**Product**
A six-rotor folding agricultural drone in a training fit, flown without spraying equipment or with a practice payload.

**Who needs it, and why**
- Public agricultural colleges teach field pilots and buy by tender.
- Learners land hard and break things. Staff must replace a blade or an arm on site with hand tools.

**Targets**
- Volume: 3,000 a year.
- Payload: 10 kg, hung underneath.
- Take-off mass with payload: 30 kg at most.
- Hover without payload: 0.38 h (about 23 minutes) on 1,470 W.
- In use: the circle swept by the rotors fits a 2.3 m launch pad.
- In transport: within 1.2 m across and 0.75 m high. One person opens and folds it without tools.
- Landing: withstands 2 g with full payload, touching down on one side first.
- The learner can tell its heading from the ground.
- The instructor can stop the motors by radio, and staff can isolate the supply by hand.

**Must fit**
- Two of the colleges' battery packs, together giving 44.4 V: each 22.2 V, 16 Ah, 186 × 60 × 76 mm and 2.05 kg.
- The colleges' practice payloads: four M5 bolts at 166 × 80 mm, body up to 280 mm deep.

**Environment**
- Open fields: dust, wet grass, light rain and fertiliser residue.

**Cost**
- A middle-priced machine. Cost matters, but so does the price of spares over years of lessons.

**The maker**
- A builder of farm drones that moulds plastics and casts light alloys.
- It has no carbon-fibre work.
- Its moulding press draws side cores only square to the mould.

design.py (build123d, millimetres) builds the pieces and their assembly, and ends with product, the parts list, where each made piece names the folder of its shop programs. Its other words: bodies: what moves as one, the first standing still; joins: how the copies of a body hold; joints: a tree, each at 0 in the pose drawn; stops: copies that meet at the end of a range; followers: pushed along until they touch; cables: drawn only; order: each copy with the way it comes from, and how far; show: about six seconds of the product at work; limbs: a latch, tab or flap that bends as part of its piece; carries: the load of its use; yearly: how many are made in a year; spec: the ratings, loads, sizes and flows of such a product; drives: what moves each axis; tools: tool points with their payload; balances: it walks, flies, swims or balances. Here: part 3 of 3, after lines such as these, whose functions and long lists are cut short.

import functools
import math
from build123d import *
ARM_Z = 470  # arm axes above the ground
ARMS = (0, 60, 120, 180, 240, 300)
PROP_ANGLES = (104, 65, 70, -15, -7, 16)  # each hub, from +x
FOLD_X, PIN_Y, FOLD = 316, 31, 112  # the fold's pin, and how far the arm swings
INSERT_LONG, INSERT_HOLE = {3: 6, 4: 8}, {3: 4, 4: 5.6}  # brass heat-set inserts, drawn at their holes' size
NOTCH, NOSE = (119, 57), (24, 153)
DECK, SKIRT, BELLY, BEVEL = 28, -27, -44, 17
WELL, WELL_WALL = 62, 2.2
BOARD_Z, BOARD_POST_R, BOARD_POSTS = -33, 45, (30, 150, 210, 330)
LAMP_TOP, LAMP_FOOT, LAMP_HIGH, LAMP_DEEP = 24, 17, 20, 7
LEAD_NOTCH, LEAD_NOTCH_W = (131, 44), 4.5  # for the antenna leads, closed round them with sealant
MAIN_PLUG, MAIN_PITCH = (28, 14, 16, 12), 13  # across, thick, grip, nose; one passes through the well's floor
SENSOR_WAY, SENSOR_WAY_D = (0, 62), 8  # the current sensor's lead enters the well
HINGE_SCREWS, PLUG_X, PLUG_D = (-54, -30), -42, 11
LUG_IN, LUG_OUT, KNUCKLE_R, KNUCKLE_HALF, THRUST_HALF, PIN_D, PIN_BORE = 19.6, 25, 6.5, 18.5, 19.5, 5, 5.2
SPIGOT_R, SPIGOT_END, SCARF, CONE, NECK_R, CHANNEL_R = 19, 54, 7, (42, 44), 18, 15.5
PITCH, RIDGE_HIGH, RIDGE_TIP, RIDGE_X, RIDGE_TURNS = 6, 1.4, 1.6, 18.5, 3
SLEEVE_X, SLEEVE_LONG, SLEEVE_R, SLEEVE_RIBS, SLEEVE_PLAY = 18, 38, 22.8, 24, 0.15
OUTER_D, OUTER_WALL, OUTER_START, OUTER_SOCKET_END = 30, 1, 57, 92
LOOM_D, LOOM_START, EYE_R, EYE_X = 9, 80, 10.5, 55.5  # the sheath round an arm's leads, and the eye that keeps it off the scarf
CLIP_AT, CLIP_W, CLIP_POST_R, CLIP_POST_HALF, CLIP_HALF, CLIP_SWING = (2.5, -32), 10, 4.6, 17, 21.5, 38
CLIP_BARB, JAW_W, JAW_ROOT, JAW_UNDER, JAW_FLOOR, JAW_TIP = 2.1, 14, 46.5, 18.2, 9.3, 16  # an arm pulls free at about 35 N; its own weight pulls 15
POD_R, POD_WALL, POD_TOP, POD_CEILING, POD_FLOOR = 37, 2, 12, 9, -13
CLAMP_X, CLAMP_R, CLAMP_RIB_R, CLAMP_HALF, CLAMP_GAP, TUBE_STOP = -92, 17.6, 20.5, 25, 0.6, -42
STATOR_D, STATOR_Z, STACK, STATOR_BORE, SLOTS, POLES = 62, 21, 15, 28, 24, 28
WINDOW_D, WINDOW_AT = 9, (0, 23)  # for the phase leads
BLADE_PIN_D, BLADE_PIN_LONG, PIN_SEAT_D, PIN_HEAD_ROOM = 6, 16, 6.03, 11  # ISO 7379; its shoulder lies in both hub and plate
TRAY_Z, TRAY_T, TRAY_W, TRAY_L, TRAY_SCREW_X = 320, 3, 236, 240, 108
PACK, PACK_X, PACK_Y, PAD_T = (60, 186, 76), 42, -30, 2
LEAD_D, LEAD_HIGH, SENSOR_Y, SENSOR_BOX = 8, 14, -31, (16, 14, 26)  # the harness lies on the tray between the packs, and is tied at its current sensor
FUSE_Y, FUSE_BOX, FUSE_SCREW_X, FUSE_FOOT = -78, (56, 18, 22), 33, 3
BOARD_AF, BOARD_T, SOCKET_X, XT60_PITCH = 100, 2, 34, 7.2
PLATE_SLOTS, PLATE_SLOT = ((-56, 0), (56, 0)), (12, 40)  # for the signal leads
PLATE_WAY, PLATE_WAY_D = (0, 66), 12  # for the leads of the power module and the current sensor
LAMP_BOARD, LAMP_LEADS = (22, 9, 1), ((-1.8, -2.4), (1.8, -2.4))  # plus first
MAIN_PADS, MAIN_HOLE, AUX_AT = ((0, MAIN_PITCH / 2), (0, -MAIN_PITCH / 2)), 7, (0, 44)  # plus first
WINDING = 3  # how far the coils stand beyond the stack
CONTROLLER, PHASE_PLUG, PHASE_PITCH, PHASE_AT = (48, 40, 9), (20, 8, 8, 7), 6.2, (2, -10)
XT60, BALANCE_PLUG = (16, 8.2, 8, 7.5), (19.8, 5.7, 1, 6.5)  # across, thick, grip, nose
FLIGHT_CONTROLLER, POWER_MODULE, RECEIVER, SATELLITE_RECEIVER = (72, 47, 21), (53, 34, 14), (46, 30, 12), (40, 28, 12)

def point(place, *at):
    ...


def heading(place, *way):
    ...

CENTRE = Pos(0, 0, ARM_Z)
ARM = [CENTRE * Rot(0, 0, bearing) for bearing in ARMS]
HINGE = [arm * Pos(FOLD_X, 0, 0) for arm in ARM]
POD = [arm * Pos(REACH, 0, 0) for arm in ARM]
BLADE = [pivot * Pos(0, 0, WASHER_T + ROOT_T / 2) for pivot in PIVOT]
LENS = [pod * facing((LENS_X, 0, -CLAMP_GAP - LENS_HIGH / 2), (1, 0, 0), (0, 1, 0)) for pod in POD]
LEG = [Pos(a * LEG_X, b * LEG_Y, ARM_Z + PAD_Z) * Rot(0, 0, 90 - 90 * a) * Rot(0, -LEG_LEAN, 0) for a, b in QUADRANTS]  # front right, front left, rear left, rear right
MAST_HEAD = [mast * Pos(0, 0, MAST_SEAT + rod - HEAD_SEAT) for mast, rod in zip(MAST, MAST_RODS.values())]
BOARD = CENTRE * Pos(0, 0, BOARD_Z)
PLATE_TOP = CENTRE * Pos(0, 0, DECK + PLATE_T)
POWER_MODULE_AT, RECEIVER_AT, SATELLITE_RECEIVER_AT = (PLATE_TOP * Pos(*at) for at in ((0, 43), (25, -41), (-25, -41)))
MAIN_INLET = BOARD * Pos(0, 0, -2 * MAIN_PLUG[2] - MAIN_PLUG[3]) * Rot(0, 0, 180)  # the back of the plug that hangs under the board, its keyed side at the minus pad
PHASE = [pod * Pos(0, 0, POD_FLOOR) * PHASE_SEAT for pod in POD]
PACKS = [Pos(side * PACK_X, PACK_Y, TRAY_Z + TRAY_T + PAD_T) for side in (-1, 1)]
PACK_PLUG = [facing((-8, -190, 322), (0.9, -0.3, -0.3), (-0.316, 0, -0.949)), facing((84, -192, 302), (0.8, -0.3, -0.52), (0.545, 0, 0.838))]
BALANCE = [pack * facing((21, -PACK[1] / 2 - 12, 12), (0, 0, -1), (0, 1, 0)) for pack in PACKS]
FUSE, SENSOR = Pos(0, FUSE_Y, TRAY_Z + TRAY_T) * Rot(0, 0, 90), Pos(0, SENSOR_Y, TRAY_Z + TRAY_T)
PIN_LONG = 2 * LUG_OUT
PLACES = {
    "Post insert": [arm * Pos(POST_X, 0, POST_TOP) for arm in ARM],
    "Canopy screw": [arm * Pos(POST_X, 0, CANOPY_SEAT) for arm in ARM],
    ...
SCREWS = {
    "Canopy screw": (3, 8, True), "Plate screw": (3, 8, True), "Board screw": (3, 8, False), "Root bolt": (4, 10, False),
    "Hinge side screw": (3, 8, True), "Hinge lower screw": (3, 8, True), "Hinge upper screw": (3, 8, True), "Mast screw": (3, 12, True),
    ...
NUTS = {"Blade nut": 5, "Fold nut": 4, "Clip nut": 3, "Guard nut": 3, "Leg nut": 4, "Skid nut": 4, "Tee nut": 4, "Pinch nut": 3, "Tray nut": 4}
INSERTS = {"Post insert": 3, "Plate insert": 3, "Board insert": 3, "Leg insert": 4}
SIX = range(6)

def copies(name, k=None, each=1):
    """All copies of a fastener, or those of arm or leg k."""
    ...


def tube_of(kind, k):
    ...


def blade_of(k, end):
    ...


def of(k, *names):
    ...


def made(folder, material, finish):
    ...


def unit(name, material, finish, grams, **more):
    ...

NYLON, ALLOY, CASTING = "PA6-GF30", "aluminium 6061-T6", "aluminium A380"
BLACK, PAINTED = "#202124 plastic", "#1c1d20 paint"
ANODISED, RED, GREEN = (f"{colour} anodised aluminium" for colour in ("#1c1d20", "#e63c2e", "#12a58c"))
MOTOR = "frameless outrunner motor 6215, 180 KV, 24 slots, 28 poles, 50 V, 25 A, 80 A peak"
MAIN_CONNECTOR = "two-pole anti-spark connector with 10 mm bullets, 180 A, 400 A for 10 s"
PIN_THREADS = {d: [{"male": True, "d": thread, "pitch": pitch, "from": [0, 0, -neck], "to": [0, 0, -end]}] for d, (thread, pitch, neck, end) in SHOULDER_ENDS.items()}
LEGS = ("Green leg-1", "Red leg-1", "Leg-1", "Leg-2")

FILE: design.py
CUSHIONS = ("Red cushion-1", "Red cushion-2", "Cushion-1", "Cushion-2")

pieces = {
    "Body": made("body", NYLON, BLACK),
    "Canopy": made("canopy", "ASA", "#0f62f0 plastic"),
    "Gasket": made("gasket", "foam", "black rubber"),
    "Avionics plate": made("avionics_plate", "phenolic laminate", BLACK),
    "Distribution board": made("distribution_board", "FR4", "green"),
    "Inner tube": made("inner_tube", "aluminium 6063-T6", ANODISED),
    "Green inner tube": made("inner_tube", "aluminium 6063-T6", GREEN),
    "Red inner tube": made("inner_tube", "aluminium 6063-T6", RED),
    "Root collar": made("root_collar", "rubber EPDM", "black rubber"),
    "Inner hinge half": made("hinge_inner", NYLON, BLACK),
    "Outer hinge half": made("hinge_outer", NYLON, BLACK),
    "Lock sleeve": made("lock_sleeve", NYLON, BLACK),
    "Arm clip": made("arm_clip", NYLON, BLACK),
    "Outer tube": made("outer_tube", ALLOY, ANODISED),
    "Green outer tube": made("outer_tube", ALLOY, GREEN),
    "Red outer tube": made("outer_tube", ALLOY, RED),
    "Loom bush": made("loom_bush", "rubber EPDM", "black rubber"),
    "Motor mount": made("motor_mount", CASTING, PAINTED),
    "Controller case": made("controller_case", CASTING, PAINTED),
    "Pod gasket": made("pod_gasket", "silicone", "black rubber"),
    "Lamp lens": made("lamp_lens", "PC", "clear"),
    "Lamp board": made("lamp_board", "FR4", "white"),
    "Motor guard": made("motor_guard", NYLON, BLACK),
    "Motor base": made("motor_base", ALLOY, ANODISED),
    "Lead sleeve": made("lead_sleeve", "silicone", "black rubber"),
    "Bell": made("bell", ALLOY, ANODISED),
    "Shaft": made("shaft", "stainless steel 420", "stainless steel"),
    "Hub": made("hub", "aluminium 7075-T6", ANODISED),
    "Hub plate": made("hub_plate", "aluminium 5052-H32", ANODISED),
    "Clockwise blade": made("blade_clockwise", NYLON, "#2b2e36 plastic"),
    "Anticlockwise blade": made("blade_anticlockwise", NYLON, "#2b2e36 plastic"),
    "Leg socket": made("leg_socket", NYLON, BLACK),
    "Leg": made("leg", "aluminium 7075-T6", ANODISED),
    "Green leg": made("leg", "aluminium 7075-T6", GREEN),
    "Red leg": made("leg", "aluminium 7075-T6", RED),
    "Tee": made("tee", NYLON, BLACK),
    "Skid": made("skid", ALLOY, ANODISED),
    "Cushion": made("cushion", "foam", "black rubber"),
    "Red cushion": made("cushion", "foam", "#e63c2e rubber"),
    "Tray clamp": made("tray_clamp", NYLON, BLACK),
    "Tray": made("tray", "aluminium 5052-H32", ANODISED),
    "Pack pad": made("pack_pad", "rubber EPDM", "black rubber"),
    "Mast foot": made("mast_foot", NYLON, BLACK),
    "Short mast": made("short_mast", "aluminium 7075-T6", ANODISED),
    "Tall mast": made("tall_mast", "aluminium 7075-T6", ANODISED),
    "Stator": unit(MOTOR, "copper on silicon steel, varnished", "copper", 235),
    "Magnet ring": unit(MOTOR, "steel ring with neodymium magnets", PAINTED, 120),
    "Bearing outer ring": {"bought": "BEARING 6900"},
    "Bearing inner ring": {"bought": "BEARING 6900"},
    "Circlip": unit("shaft circlip DIN 471 10 x 1, groove 9.6 x 1.1", "spring steel", "blackened spring steel", 0.43),
    "Fold pin": unit(f"shoulder screw 5 x {PIN_LONG:g}, M4", "stainless steel", "stainless steel", 10.3, threads=PIN_THREADS[PIN_D]),
    "Preload spring": unit("crest-to-crest wave spring 13.6 x 10.2, free height 5, 22 N at 2.2", "stainless spring steel", "stainless steel", 0.6),
    "Bearing shim": unit("shim ring DIN 988 10 x 16 x 0.5", "stainless steel", "stainless steel", 0.48),
    "Tube rivet": unit("countersunk blind rivet ISO 15978 3.2 x 8, aluminium with a steel mandrel, 500 N in shear", "aluminium AlMg3.5", ANODISED, 0.41, set=True),
    "Blade pin": unit("shoulder screw 6 x 16, M5, ISO 7379, 12.9", "alloy steel 12.9", "zinc flake steel", 7.3, threads=PIN_THREADS[BLADE_PIN_D]),
    "Blade bush": unit("solid bronze bush 6 x 12 x 8, knurled outside", "phosphor bronze", "bronze", 5.9),
    "Blade washer": {"bought": "NYLON M6"},
    "Blade spring": unit("wave spring washer for bearing 625, 15.6 x 12.8 x 0.2, 20 N", "spring steel", "zinc steel", 0.098, flexible=True),
    "Blade shim": unit("shim ring DIN 988 10 x 16 x 0.2", "stainless steel", "stainless steel", 0.19),
    "Speed controller": unit("potted brushless speed controller, field-oriented, 12S 50.4 V, 80 A, CAN with telemetry, three-pole motor socket, 5 V lamp outlet", "potted board", "#3a3d42 plastic", 64),
    "Phase plug": unit("three-pole motor connector with 3.5 mm bullets, 40 A, 80 A peak", "PA6", "#f2c21a plastic", 4),
    "Flight controller": unit("flight controller with gyroscopes, accelerometers, barometer, CAN and an input for a current sensor, 5 V 3 W", "aluminium case", "#55585e paint", 87),
    "Power module": unit("power module, 11 to 60 V in, 5 V 3 A out, with voltage sensing", "aluminium case", "#55585e paint", 41),
    "Receiver": unit("radio control receiver 2.4 GHz, 5 V 1 W", "ABS", BLACK, 17),
    "Satellite receiver": unit("RTK satellite receiver with a coaxial socket that feeds an active antenna, 5 V 1 W", "aluminium case", "#55585e paint", 24),
    "Status lamp": unit("status lamp module, three-colour LED, 5 V 0.5 W", "PC", "#d8dadc plastic", 8),
    "Compass head": unit("satellite receiver with compass, 5 V 0.5 W, dia. 50", "ABS", BLACK, 40),
    "Antenna head": unit("active helical satellite antenna, 5 V 0.2 W, dia. 40", "ABS", BLACK, 30),
    "Battery pack": unit("lithium polymer pack 6S 22.2 V 16 Ah 25 C, with balance lead, protection and thermistor", "pouch cells in a sleeve", "#27348b plastic", 2050),
    "Strap": unit("hook-and-loop battery strap 20 x 350", "fabric", "black fabric", 9, flexible=True),
    "Main fuse": unit("bolt-down fuse 175 A 58 V, slow, in a covered holder", "PA66", BLACK, 45),
    "Current sensor": unit("Hall current sensor, 400 A, 10 mm window, 5 V 0.1 W", "PBT", BLACK, 14),
    "Harness tie": unit("cable tie 3.6 x 140, nylon, 180 N", "pa66", "black plastic", 0.71, flexible=True),
    "Pack plug": unit(f"{MAIN_CONNECTOR}, female", "PA6", "#f2d43a plastic", 22),
    "Harness plug": unit(f"{MAIN_CONNECTOR}, male", "PA6", BLACK, 20),
    "Main plug": unit(f"{MAIN_CONNECTOR}, female", "PA6", BLACK, 22),
    "Main socket": unit(f"{MAIN_CONNECTOR}, male, upright for boards", "PA6", BLACK, 20),
    "Balance plug": unit("XH connector, 7 ways, for the charger", "PA66", "white plastic", 0.6),
    "Arm socket": unit("XT60 connector, female, upright for boards, 60 A", "PA6", "#f2c21a plastic", 3.5),
    "Arm plug": unit("XT60 connector, male, 60 A", "PA6", "#f2c21a plastic", 3.5),
    "Arm fuse": unit("surface-mount fuse 60 A, 75 V DC, blows within 0.1 s at 500 A", "ceramic with plated brass caps", "white plastic", 0.8),
    "Skid plug": unit("tube end plug or cap, plug for tube dia. 20 x 1-2", "polyethylene", "black plastic", 1.5, flexible=True),
    **{name: {"bought": f"{'ISO7380' if button else 'ISO4762'} M{d}x{long}", "finish": "stainless steel"} for name, (d, long, button) in SCREWS.items()},
    **{name: {"bought": f"{'ISO10511' if d < 5 else 'ISO7040'} M{d}", "finish": "stainless steel"} for name, d in NUTS.items()},
    **{name: {"bought": f"INSERT M{d}x{INSERT_LONG[d]}"} for name, d in INSERTS.items() if d == 3},
    "Leg insert": unit("brass heat-set insert M4 x 8, knurl 6.3, for a 5.6 hole", "brass", "brass", 1.1, threads=[{"male": False, "d": 4, "pitch": 0.7, "from": [0, 0, 0], "to": [0, 0, -INSERT_LONG[4]]}]),
}

bodies = {"frame": ["Body-1"]}
joins = [[copy, "Body-1", "press"] for name in INSERTS for copy in copies(name)]  # knurled, and set hot
joins += [["Status lamp-1", "Body-1", "glue"], ["Harness tie-1", "Tray-1", "tie"], ["Harness tie-1", "Current sensor-1", "tie"], ["Main socket-1", "Distribution board-1", "solder"]]
joins += [["Main plug-1", "Main socket-1", "press"]]  # held by their sprung contacts, and parted by hand
joins += [[f"{box}-1", "Avionics plate-1", "glue"] for box in ("Flight controller", "Power module", "Receiver", "Satellite receiver")]  # foam tape that peels off
joins += [["Short mast-1", "Mast foot-1", "glue"], ["Tall mast-1", "Mast foot-2", "glue"], ["Compass head-1", "Short mast-1", "glue"], ["Antenna head-1", "Tall mast-1", "glue"]]
for k in range(4):
    joins += [[*of(k, "Tray clamp"), LEGS[k], "clamp"], [CUSHIONS[k], *of(k % 2, "Skid"), "press"], [*of(k, "Skid plug"), *of(k % 2, "Skid"), "press"]]
for k in range(2):
    joins += [[*of(k, "Pack pad"), "Tray-1", "glue"]]
    joins += [[*of(k, "Harness plug", "Pack plug"), "press"]]  # held by their sprung contacts, and parted by hand
    joins += [[strap, *of(k, "Battery pack"), "tie"] for strap in copies("Strap", k, 2)]  # closed by hook and loop

joints, stops, drives, limbs, followers = [], [], [], [], []
UPRIGHT = (0, 0, 1)
SLEEVE_OFF = 360 * (SPIGOT_END - SLEEVE_X + 3) / PITCH  # the sleeve is then clear of the tongue
BLADE_SWING, BLADE_STOW, FOLD_ASIDE = ((-99, 97), (-97, 99)), 88, 85  # a clockwise blade's swing, then an anticlockwise one's


def stowed(k):
    """Arm k ready to be folded: unlocked, its hub across the arm, both blades pointing inward, and the next clip swung out."""
    across = (ARMS[k] + 90 - PROP_ANGLES[k] + 180) % 360 - 180
    return {f"sleeve {k + 1}": SLEEVE_OFF, f"rotor {k + 1}": across, f"blade {k + 1}a": BLADE_STOW, f"blade {k + 1}b": -BLADE_STOW, f"clip {(k + 1) % 6 + 1}": -CLIP_SWING}

for k in SIX:
    n, following = k + 1, (k + 1) % 6
    bodies[f"arm {n}"] = [*of(k, "Outer hinge half", "Motor mount", "Controller case", "Pod gasket", "Loom bush", "Speed controller", "Phase plug", "Lamp lens", "Lamp board", "Motor guard", "Motor base", "Lead sleeve", "Stator"), tube_of("outer", k),
                          *copies("Bearing outer ring", k, 2), *copies("Lock screw", k), *copies("Clamp screw", k, 4), *copies("Guard screw", k, 2), *copies("Guard nut", k, 2), *copies("Tube rivet", k, 2), *copies("Motor screw", k, 4)]
    bodies[f"sleeve {n}"], bodies[f"clip {n}"] = of(k, "Lock sleeve"), of(k, "Arm clip")
    bodies[f"rotor {n}"] = [*of(k, "Bell", "Magnet ring", "Shaft", "Circlip", "Bearing shim", "Preload spring", "Hub", "Hub plate"), *copies("Bearing inner ring", k, 2), *copies("Hub screw", k, 4),
                            *copies("Blade pin", k, 2), *copies("Blade nut", k, 2), *copies("Blade washer", k, 2), *copies("Blade spring", k, 2)]
    joins += [[*of(k, "Arm plug", "Arm socket"), "press"], [*of(k, "Phase plug", "Speed controller"), "press"]]  # held by their sprung contacts, and parted by hand
    joins += [[race, *of(k, "Shaft"), "press"] for race in copies("Bearing inner ring", k, 2)]  # a push fit between preload spring and circlip
    joins += [[tube_of("outer", k), *of(k, "Outer hinge half"), "glue"]]  # takes up the play; the rivets hold the tube and set it upright
    joins += [[rivet, tube_of("outer", k), "stake"] for rivet in copies("Tube rivet", k, 2)]
    joins += [[*of(k, "Loom bush"), tube_of("outer", k), "press"], [*of(k, "Pod gasket", "Controller case"), "glue"]]
    joins += [[race, *of(k, "Motor base"), "press"] for race in copies("Bearing outer ring", k, 2)]  # with retaining compound
    joins += [[*of(k, "Arm socket"), "Distribution board-1", "solder"], [*of(k, "Arm fuse"), "Distribution board-1", "solder"], [*of(k, "Root collar"), tube_of("inner", k), "press"],
              [*of(k, "Motor mount"), tube_of("outer", k), "clamp"], [*of(k, "Controller case"), tube_of("outer", k), "clamp"],
              [*of(k, "Speed controller", "Controller case"), "glue"], [*of(k, "Lamp lens", "Controller case"), "glue"], [*of(k, "Lamp board", "Lamp lens"), "glue"],
              [*of(k, "Stator", "Motor base"), "glue"], [*of(k, "Lead sleeve", "Motor base"), "press"], [*of(k, "Magnet ring", "Bell"), "glue"], [*of(k, "Shaft", "Bell"), "press"], [*of(k, "Circlip", "Shaft"), "snap"]]
    # Each arm folds into the clip of the next, which must first swing out of its way
    others = {name: value for m in (k, following, (k + 2) % 6) for name, value in stowed(m).items()} | {f"fold {following + 1}": FOLD_ASIDE}
    joints += [
        {"name": f"fold {n}", "type": "hinge", "on": "frame", "moves": f"arm {n}", "at": point(HINGE[k], 0, PIN_Y, 0), "axis": UPRIGHT, "range": [0, FOLD], "after": others,
         "holds_by": of(k, "Outer hinge half", "Inner hinge half")},  # the lock sleeve presses them together on the scarf
        {"name": f"sleeve {n}", "type": "screw", "on": f"arm {n}", "moves": f"sleeve {n}", "at": point(HINGE[k], SLEEVE_X, 0, 0), "axis": heading(ARM[k], 1, 0, 0), "pitch": PITCH,
         "range": [0, SLEEVE_OFF], "comes_out": True},  # off its thread it stays on the outer tube
        {"name": f"clip {n}", "type": "hinge", "on": "frame", "moves": f"clip {n}", "at": point(HINGE[k], *CLIP_AT, 0), "axis": UPRIGHT, "range": [-CLIP_SWING, 0],
         "holds_by": of(k, "Arm clip", "Inner hinge half")},
        {"name": f"rotor {n}", "type": "hinge", "on": f"arm {n}", "moves": f"rotor {n}", "at": point(POD[k], 0, 0, STATOR_Z), "axis": UPRIGHT},
    ]
    stops += [{"joint": f"fold {n}", "at": 0, "between": of(k, "Outer hinge half", "Inner hinge half")}, {"joint": f"fold {n}", "at": FOLD, "between": [tube_of("outer", k), *of(following, "Arm clip")]}]
    stops += [{"joint": f"clip {n}", "at": at, "between": of(k, "Arm clip", "Inner hinge half")} for at in (0, -CLIP_SWING)]
    limbs += [{"name": f"jaw {following + 1}", "of": f"Arm clip-{following + 1}", "box": [[JAW_ROOT, -CLIP_W, 12], [JAW_ROOT + 50, CLIP_W, CLIP_HALF + 2]],
               "at": point(HINGE[following] * Pos(*CLIP_AT), JAW_ROOT, 0, (JAW_UNDER + CLIP_HALF) / 2), "axis": heading(ARM[following], 0, -1, 0), "range": [0, 4.8]}]
    followers += [{"joint": f"jaw {following + 1}", "between": [f"jaw {following + 1}", tube_of("outer", k)], "toward": -1}]
    # 26 N at 2,800 rpm hovering; 42 N and 1.2 N m with the payload; 110 N and 3.2 N m at full speed
    drives += [{"joint": f"rotor {n}", "by": of(k, "Stator", "Magnet ring"), "rated": 1.3, "peak": 3.3, "speed": 5700 * 6, "brake": False}]
    for end, letter in enumerate("ab"):
        name = f"blade {n}{letter}"
        bodies[name] = [blade_of(k, end), *copies("Blade bush", 2 * k + end), *copies("Blade shim", 2 * k + end)]
        joins += [[blade_of(k, end), *copies("Blade bush", 2 * k + end), "overmould"]]
        joints += [{"name": name, "type": "hinge", "on": f"rotor {n}", "moves": name, "at": point(BLADE[2 * k + end], 0, 0, 0), "axis": UPRIGHT, "range": list(BLADE_SWING[k % 2]),
                    "holds_by": [*copies("Blade spring", 2 * k + end), *copies("Blade shim", 2 * k + end)]}]
        stops += [{"joint": name, "at": at, "between": [blade_of(k, end), *of(k, "Hub")]} for at in BLADE_SWING[k % 2]]


def put(names, way=UPRIGHT, travel=40, **more):
    return {"put": [names] if isinstance(names, str) else list(names), "from": way, "travel": travel, **more}


def driven(name, k=None, each=1):
    """Steps that bring fasteners in along their own axes; those that point the same way share a step."""
    ways = {}
    for copy in copies(name, k, each):
        ways.setdefault(heading(PLACES[name][int(copy.rpartition("-")[2]) - 1], 0, 0, 1), []).append(copy)
    return [put(names, way, SCREWS[name][1] + 30 if name in SCREWS else 12) for way, names in ways.items()]


BELOW = (0, 0, -1)
order = [{"put": ["Body-1"]}, *(step for name in INSERTS for step in driven(name)), put("Status lamp-1", travel=25),
         {"group": "board", "steps": [{"put": ["Distribution board-1"]}, put([f"Arm fuse-{k + 1}" for k in SIX], travel=10), put([f"Arm socket-{k + 1}" for k in SIX], travel=10), put("Main socket-1", BELOW, 10)]}, put("@board", travel=70), *driven("Board screw"),
         put([f"Leg socket-{k + 1}" for k in range(4)], BELOW, 20), *driven("Leg socket screw")]
for k in range(4):
    down_leg = heading(LEG[k], 0, 0, -1)
    order += [put(LEGS[k], down_leg, 45), *driven("Leg bolt", k), *driven("Leg nut", k), put(of(k, "Tray clamp"), down_leg, 345), *driven("Pinch screw", k), *driven("Pinch nut", k)]
for side, (front, rear) in enumerate(((0, 3), (1, 2))):
    steps = [{"put": of(side, "Skid")}]
    for k, end, way in ((front, side, (0, 1, 0)), (rear, side + 2, (0, -1, 0))):
        steps += [put(of(k, "Tee"), way, 210), *driven("Skid bolt", k), *driven("Skid nut", k), put(CUSHIONS[end], way, 170), put(of(end, "Skid plug"), way, 15)]
    order += [{"group": f"skid {side + 1}", "steps": steps}, put(f"@skid {side + 1}", heading(LEG[front], 0, 0, -1), 40)]
order += [*driven("Tee bolt"), *driven("Tee nut"), {"put": ["Tray-1"], "path": [[0, 0, 2], [0, 300, 0]]}, *driven("Tray screw"), *driven("Tray nut"), put(["Pack pad-1", "Pack pad-2"], travel=10),
          put(["Main fuse-1", "Current sensor-1"], (0, -1, 0), 120), *driven("Fuse screw"), {"put": ["Harness tie-1"], "in_place": "threaded"}, put("Main plug-1", BELOW, 15)]
for k in SIX:
    out, back = heading(ARM[k], 1, 0, 0), heading(ARM[k], -1, 0, 0)
    lower, upper = zip(copies("Bearing outer ring", k, 2), copies("Bearing inner ring", k, 2))
    order += [
        {"group": f"tube {k + 1}", "steps": [{"put": of(k, "Outer hinge half")}, put(tube_of("outer", k), out, 40), *driven("Tube rivet", k, 2)]},
        {"group": f"bell {k + 1}", "steps": [{"put": of(k, "Bell")}, put(of(k, "Shaft"), travel=45), put(of(k, "Preload spring"), BELOW, 35), put(of(k, "Bearing shim"), BELOW, 35)]},
        # A tube through the empty lower seat backs the upper bearing's inner ring as the shaft goes in; the lower bearing follows under a flat punch, with an anvil on the shaft's head
        {"group": f"motor {k + 1}", "steps": [{"put": of(k, "Motor base")}, put(upper, travel=10), put(of(k, "Stator", "Magnet ring"), travel=25), put(f"@bell {k + 1}"), put(lower, BELOW, 10),
                                              put(of(k, "Circlip"), BELOW, 6), put(of(k, "Motor mount"), BELOW, 15), *driven("Motor screw", k, 4), put(of(k, "Lead sleeve"), BELOW, 12)]},
        {"group": f"lamp {k + 1}", "steps": [{"put": of(k, "Lamp lens")}, put(of(k, "Lamp board"), back, 5)]},
        {"group": f"case {k + 1}", "steps": [{"put": of(k, "Controller case")}, put(of(k, "Speed controller"), travel=25), put(f"@lamp {k + 1}", travel=20), put(of(k, "Pod gasket"), travel=10)]},
        # Each arm is built on the bench. The controller's loom is pushed through it from the pod's end, plug first, before the bush goes round it; the motor is plugged in while the pod is open
        {"group": f"whole arm {k + 1}", "steps": [
            {"put": [tube_of("inner", k)]}, put(of(k, "Root collar"), back, 100), put(of(k, "Inner hinge half"), out, 70), *driven("Hinge side screw", k, 4), *driven("Hinge lower screw", k, 2),
            put(f"@tube {k + 1}", out, 50), put(of(k, "Fold pin"), travel=60), *driven("Fold nut", k), put(of(k, "Lock sleeve"), out, 330, lead=PITCH, at=point(HINGE[k], SLEEVE_X, 0, 0)),
            put(of(k, "Arm clip"), heading(ARM[k], 0, -1, 0), 20), *driven("Clip bolt", k), *driven("Clip nut", k), put(of(k, "Loom bush"), out, 12),
            put(f"@case {k + 1}", BELOW, 30), {"put": of(k, "Phase plug"), "path": [heading(ARM[k], PHASE_PLUG[3] + 1, 0, 0), (0, 0, 20)]}, put(f"@motor {k + 1}", travel=30),
            *driven("Lock screw", k), *driven("Clamp screw", k, 4), put(of(k, "Motor guard"), out, 30), *driven("Guard screw", k, 2), *driven("Guard nut", k, 2)]},
        put(f"@whole arm {k + 1}", out, 90), *driven("Root bolt", k, 4), put(of(k, "Arm plug"), travel=50),
    ]
order += [*driven("Hinge upper screw"), put(["Mast foot-1", "Mast foot-2"], travel=10), *driven("Mast screw"), put(["Short mast-1", "Tall mast-1"], travel=25), put(["Compass head-1", "Antenna head-1"], travel=15),
          put("Avionics plate-1", travel=15), *driven("Plate screw"), put(["Flight controller-1", "Power module-1", "Receiver-1", "Satellite receiver-1"], travel=15),
          put("Gasket-1", travel=15), put("Canopy-1", travel=40), *driven("Canopy screw")]
for k in SIX:
    # Each propeller is built on its two pins, which locate washers, blades and plate, and is then screwed to its motor
    order += [{"group": f"root {2 * k + end + 1}", "steps": [{"put": copies("Blade bush", 2 * k + end)}, put(blade_of(k, end), travel=10)]} for end in range(2)]
    steps = [{"put": of(k, "Hub")}, put(copies("Blade pin", k, 2), BELOW, 35), put(copies("Blade washer", k, 2), travel=25), *(put(f"@root {2 * k + end + 1}", travel=25) for end in range(2)),
             put(copies("Blade shim", k, 2), travel=15), put(copies("Blade spring", k, 2), travel=15), put(of(k, "Hub plate"), travel=15), *driven("Blade nut", k, 2)]
    order += [{"group": f"propeller {k + 1}", "steps": steps}, put(f"@propeller {k + 1}", travel=10), *driven("Hub screw", k, 4)]
order += [put(["Battery pack-1", "Battery pack-2"], (0, -1, 0), 200), {"put": copies("Strap"), "in_place": "threaded"}]
for k in range(2):
    order += [put(of(k, "Pack plug", "Balance plug"), (0, -1, 0), 20), put(of(k, "Harness plug"), heading(PACK_PLUG[k], 0, 0, 1), 15)]


def cable(d, colour, *stations):
    """stations: (body, place, point, direction) along its way."""
    return {"d": d, "finish": f"{colour} rubber", "through": [[body, point(place, *at), heading(place, *Vector(way).normalized())] for body, place, at, way in stations]}


# Supply rails
# - Main rail, 44.4 V (50.4 V full), 35 A hovering, 73 A with the payload, 318 A with all six rotors at full speed. The two 6S packs in series, through their 180 A plugs (400 A for 10 s),
#   the 175 A main fuse, the current sensor and the 6 AWG harness, to the main plug under the distribution board. The harness is a finished part, with a plug at each end.
# - The current sensor, 5 V from the flight controller, reports the main rail's current; the flight controller counts the charge used, and after 3 s holds the rail to 150 A.
# - Six arm rails, 44.4 V, 6 A hovering, 53 A peak: a 60 A fuse and an XT60 socket on the board, a 14 AWG pair through the tubes, the arm's 80 A speed controller, which limits its own current.
# - Each stator has three thin-walled 14 AWG phase leads, 25 A rated and 62 A peak, that end in a plug on its controller. There is no brake or encoder: the controller senses the windings.
# - Lamp rails, 5 V 40 mA: from each speed controller to its lamp board.
# - Avionics rail, 5 V 3 A: a fused outlet on the board feeds the power module, and this the flight controller.
# - The flight controller feeds receiver, status lamp, compass head and satellite receiver; that feeds the antenna head through its coaxial lead.
# - A CAN cable through each arm takes the command to its speed controller, and brings back current, speed and temperature.
# - There is no stop button: the radio disarms the motors, and pulling either pack plug cuts every rail.
OUT, IN, FORE, AFT, WORLD = (1, 0, 0), (-1, 0, 0), (0, 1, 0), (0, -1, 0), Pos()
PLUG_TOP, CONTROLLER_TOP, END = BOARD_Z + BOARD_T + 2 * XT60[2] + XT60[3], POD_FLOOR + CONTROLLER[2], FLIGHT_CONTROLLER[0] / 2 - 1
LOOP_R = 10.5
cables = []
for k in SIX:
    arm, pod, moving = ARM[k], POD[k], f"arm {k + 1}"

    def in_loom(y, z):
        """From the inner tube's root to the bush at the pod. The stiff sheath slides in the inner tube: the fold draws it out by 62 mm, and unfolding pushes it back"""
        return [("frame", arm, (LOOM_START, y, z), OUT), ("frame", arm, (FOLD_X - 10, y, z), OUT), (moving, arm, (FOLD_X + OUTER_START, y, z), OUT), (moving, pod, (TUBE_STOP, y, z), OUT)]

    cables += [cable(LOOM_D, "black", *in_loom(0, 0))]
    for side, colour in ((-1, "red"), (1, "black")):  # a loop in the well gives the sheath 66 mm of travel
        y = side * XT60_PITCH / 2
        loop = [((SOCKET_X - n * LOOP_R, y, PLUG_TOP + rise * LOOP_R), way) for n, rise, way in ((0, 0, UPRIGHT), (1, 1, IN), (2, 2, UPRIGHT), (1, 3, OUT))]
        loop += [((WELL - n * LOOP_R, y, PLUG_TOP + rise * LOOP_R), way) for n, rise, way in ((2, 3, OUT), (1, 2, BELOW), (0, 1, OUT))]
        cables += [cable(3.5, colour, *(("frame", arm, *station) for station in loop), *in_loom(side * 1.75, 0.5), (moving, pod, (-21, side * 4, CONTROLLER_TOP), (1, side * 0.2, -0.8)))]
    side, row, in_slot, hand = ((1, 0, -8, -1), (1, 8, 15, -1), (-1, 8, 15, 1), (-1, 0, -8, 1), (-1, -8, -15, -1), (1, -8, -15, 1))[k]
    loop = [((54, hand * 25, -6), BELOW), ((53, hand * 15, -25), (0, -hand, 0)), ((53, hand * 3, -13), (0.1, -hand * 0.2, 1))]
    cables += [cable(2, "white", ("frame", PLATE_TOP, (side * END, row, 10), (side, 0, 0)), ("frame", PLATE_TOP, (side * PLATE_SLOTS[1][0], in_slot, -1), BELOW),
                     *(("frame", arm, *station) for station in loop), *in_loom(0, -2.1), (moving, pod, (-CONTROLLER[0] / 2, 0, CONTROLLER_TOP - 2.5), OUT))]
    for pole, (x, y) in ((1, (-0.8, 1.35)), (0, (1.55, 0)), (-1, (-0.8, -1.35))):  # a bight of the phase leads lets the pod stand 45 mm open with the motor plugged in
        x, y = WINDOW_AT[0] + x, WINDOW_AT[1] + y
        cables += [cable(2.6, "black", (moving, pod, (x, y, STATOR_Z - WINDING), BELOW), (moving, pod, (x, y, POD_CEILING + 0.5), BELOW), (moving, pod, (11, WINDOW_AT[1] - 1 + 2.8 * pole, 0), (1, -0.3, 0)),
                         (moving, pod, (26.5 + 4 * pole, 5 - 3 * pole, 0), AFT), (moving, PHASE[k], (0, -pole * PHASE_PITCH, 0), UPRIGHT))]
    for (y, z), colour in zip(LAMP_LEADS, ("red", "black")):
        cables += [cable(1, colour, (moving, pod, (CONTROLLER[0] / 2, y, CONTROLLER_TOP - 2), OUT), (moving, LENS[k], (y, z, 0), UPRIGHT))]

PACK_END, POLE, HARNESS_END = 3 - PACK[1] / 2, MAIN_PITCH / 2, 2 * MAIN_PLUG[2] + MAIN_PLUG[3]
for k in range(2):
    for y, colour, x in ((-POLE, "red", -18), (POLE, "black", 10)):
        cables += [cable(LEAD_D, colour, ("frame", PACKS[k], (x, PACK_END, 46), AFT), ("frame", PACK_PLUG[k], (0, y, 0), UPRIGHT))]
    cables += [cable(3, "red", ("frame", PACKS[k], (21, PACK_END, 30), AFT), ("frame", BALANCE[k], (0, 0, 0), UPRIGHT))]


def loose(*stations):
    return [("frame", WORLD, *station) for station in stations]


FUSE_END, ON_SENSOR = FUSE_BOX[0] / 2, SENSOR_BOX[2] + LEAD_D / 2
cables += [
    cable(LEAD_D, "black", ("frame", PACK_PLUG[0], (0, -POLE, HARNESS_END), UPRIGHT), *loose(((72, -220, 262), (0.4, 0, -1)), ((108, -222, 226), OUT), ((138, -218, 252), (0, 0.2, 1))),
          ("frame", PACK_PLUG[1], (0, POLE, HARNESS_END), BELOW)),  # puts the packs in series
    cable(LEAD_D, "black", ("frame", PACK_PLUG[0], (0, POLE, HARNESS_END), UPRIGHT), *loose(((69, -171, 300), FORE), ((51, -145, 311), (-1, 0.3, 0.6)), ((12, -131, 341), (-1, 1, 0.9))),
          ("frame", FUSE, (-FUSE_END + 12, 0, ON_SENSOR), OUT), ("frame", SENSOR, (0, 0, ON_SENSOR), FORE), ("frame", MAIN_INLET, (0, POLE, -15.5), UPRIGHT),
          ("frame", MAIN_INLET, (0, POLE, 0), UPRIGHT)),
    cable(LEAD_D, "red", ("frame", PACK_PLUG[1], (0, -POLE, HARNESS_END), UPRIGHT), *loose(((151, -172, 259), FORE), ((117, -138, 277), (-1, 0.2, 0.5)), ((20, -133, 324), (-1, 0.1, 0.6))),
          ("frame", FUSE, (-FUSE_END, 0, LEAD_HIGH), OUT)),
    cable(LEAD_D, "red", ("frame", FUSE, (FUSE_END, 0, LEAD_HIGH), OUT), ("frame", SENSOR, (0, 10, LEAD_HIGH), FORE), ("frame", MAIN_INLET, (0, -POLE, -27), UPRIGHT),
          ("frame", MAIN_INLET, (0, -POLE, 0), UPRIGHT)),
    cable(2.5, "black", ("frame", SENSOR, (0, SENSOR_BOX[1] / 2, 4), FORE), *loose(((0, 40, TRAY_Z + 7), FORE), ((*SENSOR_WAY, TRAY_Z + 30), UPRIGHT)), ("frame", CENTRE, (*SENSOR_WAY, BOARD_Z), UPRIGHT),
          ("frame", PLATE_TOP, (-2.5, PLATE_WAY[1], -1), UPRIGHT), ("frame", PLATE_TOP, (-14, PLATE_WAY[1], 9), IN), ("frame", PLATE_TOP, (-55, 34, 5), AFT), ("frame", PLATE_TOP, (-END, 16, 6), OUT)),
]

cables += [
    cable(3, "red", ("frame", BOARD, (*AUX_AT, BOARD_T + 10), UPRIGHT), ("frame", PLATE_TOP, (2.5, PLATE_WAY[1], -1), UPRIGHT), ("frame", PLATE_TOP, (14, PLATE_WAY[1], 10), OUT),
          ("frame", PLATE_TOP, (38, 54, 8), AFT), ("frame", POWER_MODULE_AT, (POWER_MODULE[0] / 2 - 1, 0, 7), IN)),
    cable(3, "black", ("frame", POWER_MODULE_AT, (1 - POWER_MODULE[0] / 2, 0, 7), IN), ("frame", PLATE_TOP, (-48, 29, 11), AFT), ("frame", PLATE_TOP, (-END, 16, 13), OUT)),
    cable(2, "white", ("frame", RECEIVER_AT, (RECEIVER[0] / 2 - 1, 0, 6), OUT), ("frame", PLATE_TOP, (57, -30, 6), FORE), ("frame", PLATE_TOP, (END, -16, 7), IN)),
    cable(3, "black", ("frame", SATELLITE_RECEIVER_AT, (1 - SATELLITE_RECEIVER[0] / 2, 5, 6), IN), ("frame", PLATE_TOP, (-54, -26, 6), FORE), ("frame", PLATE_TOP, (-44, -16, 7), OUT), ("frame", PLATE_TOP, (-END, -16, 7), OUT)),
    cable(2, "black", ("frame", CENTRE, (5, LAMP_DEEP - 0.5 - NOSE[1], 18), FORE), ("frame", CENTRE, (6, -133, 29), (0, 1, 1.2)), ("frame", PLATE_TOP, (-18, -62, 15), (-0.7, 1, 0)),
          ("frame", PLATE_TOP, (-45, -26, 15), FORE), ("frame", PLATE_TOP, (-END, -16, 14), OUT)),
]
MAST_LEAD_ENDS = ((PLATE_TOP, (END, -16, 14)), (SATELLITE_RECEIVER_AT, (1 - SATELLITE_RECEIVER[0] / 2, -5, 6)))  # the compass head's lead, and the antenna's
for k, side in enumerate((1, -1)):
    base = point(MAST_HEAD[k], 0, 0, 0)[2] - ARM_Z
    cables += [cable(3, "black", ("frame", CENTRE, (side * (FOLD_X + PLUG_X), -13, base + 4.7), BELOW), ("frame", CENTRE, (side * (FOLD_X + PLUG_X - 2), -9, 52), BELOW),
                     ("frame", CENTRE, (side * 235, -17, 16), (-side, 0, -0.2)), ("frame", CENTRE, (side * 185, -24, 13), (-side, -0.2, 0)), ("frame", CENTRE, (side * 152, -55, 23), (-side, -0.2, 0.2)),
                     ("frame", CENTRE, (side * (LEAD_NOTCH[0] + 3), -LEAD_NOTCH[1] - 3, DECK - 3), (-side, 1, 0)), ("frame", CENTRE, (side * (LEAD_NOTCH[0] - 3), 3 - LEAD_NOTCH[1], DECK - 2.2), (-side, 1, 0.2)),
                     ("frame", CENTRE, (side * 114, -31, DECK + 3), (-side, 0.4, 0.2)), ("frame", *MAST_LEAD_ENDS[k], (-side, 0, 0)))]

spin = lambda turns: {f"rotor {k + 1}": 360 * turns * (1 if k % 2 else -1) for k in SIX}
ready = {name: value for k in SIX for name, value in stowed(k).items()}

product = {
    "name": "Six-rotor folding drone, training fit",
    "yearly": 3000,
    "pieces": pieces,
    "bodies": bodies,
    "joins": joins,
    "joints": joints,
    "stops": stops,
    "limbs": limbs,
    "followers": followers,
    "drives": drives,
    "tools": [{"on": "Tray-1", "at": [0, 0, TRAY_Z], "payload_kg": 10}],
    "balances": True,
    "cables": cables,
    "order": order,
    "carries": [{"on": ["Tray-1"], "newtons": 98}],  # the payload, beside the packs
    "show": [
        {"move": spin(6), "seconds": 3, "steady": True},
        {"move": {name: value + spin(6).get(name, 0) for name, value in ready.items()}, "seconds": 1.5},
        {"move": {f"fold {k + 1}": FOLD for k in SIX}, "seconds": 2},
    ],
    "spec": {"grams": 13900, "volts": 44.4, "watts": 1470, "run_hours": 0.38, "loads": [{"on": "Motor base-1", "newtons": 110, "way": UPRIGHT}]},  # a rotor's full thrust
}
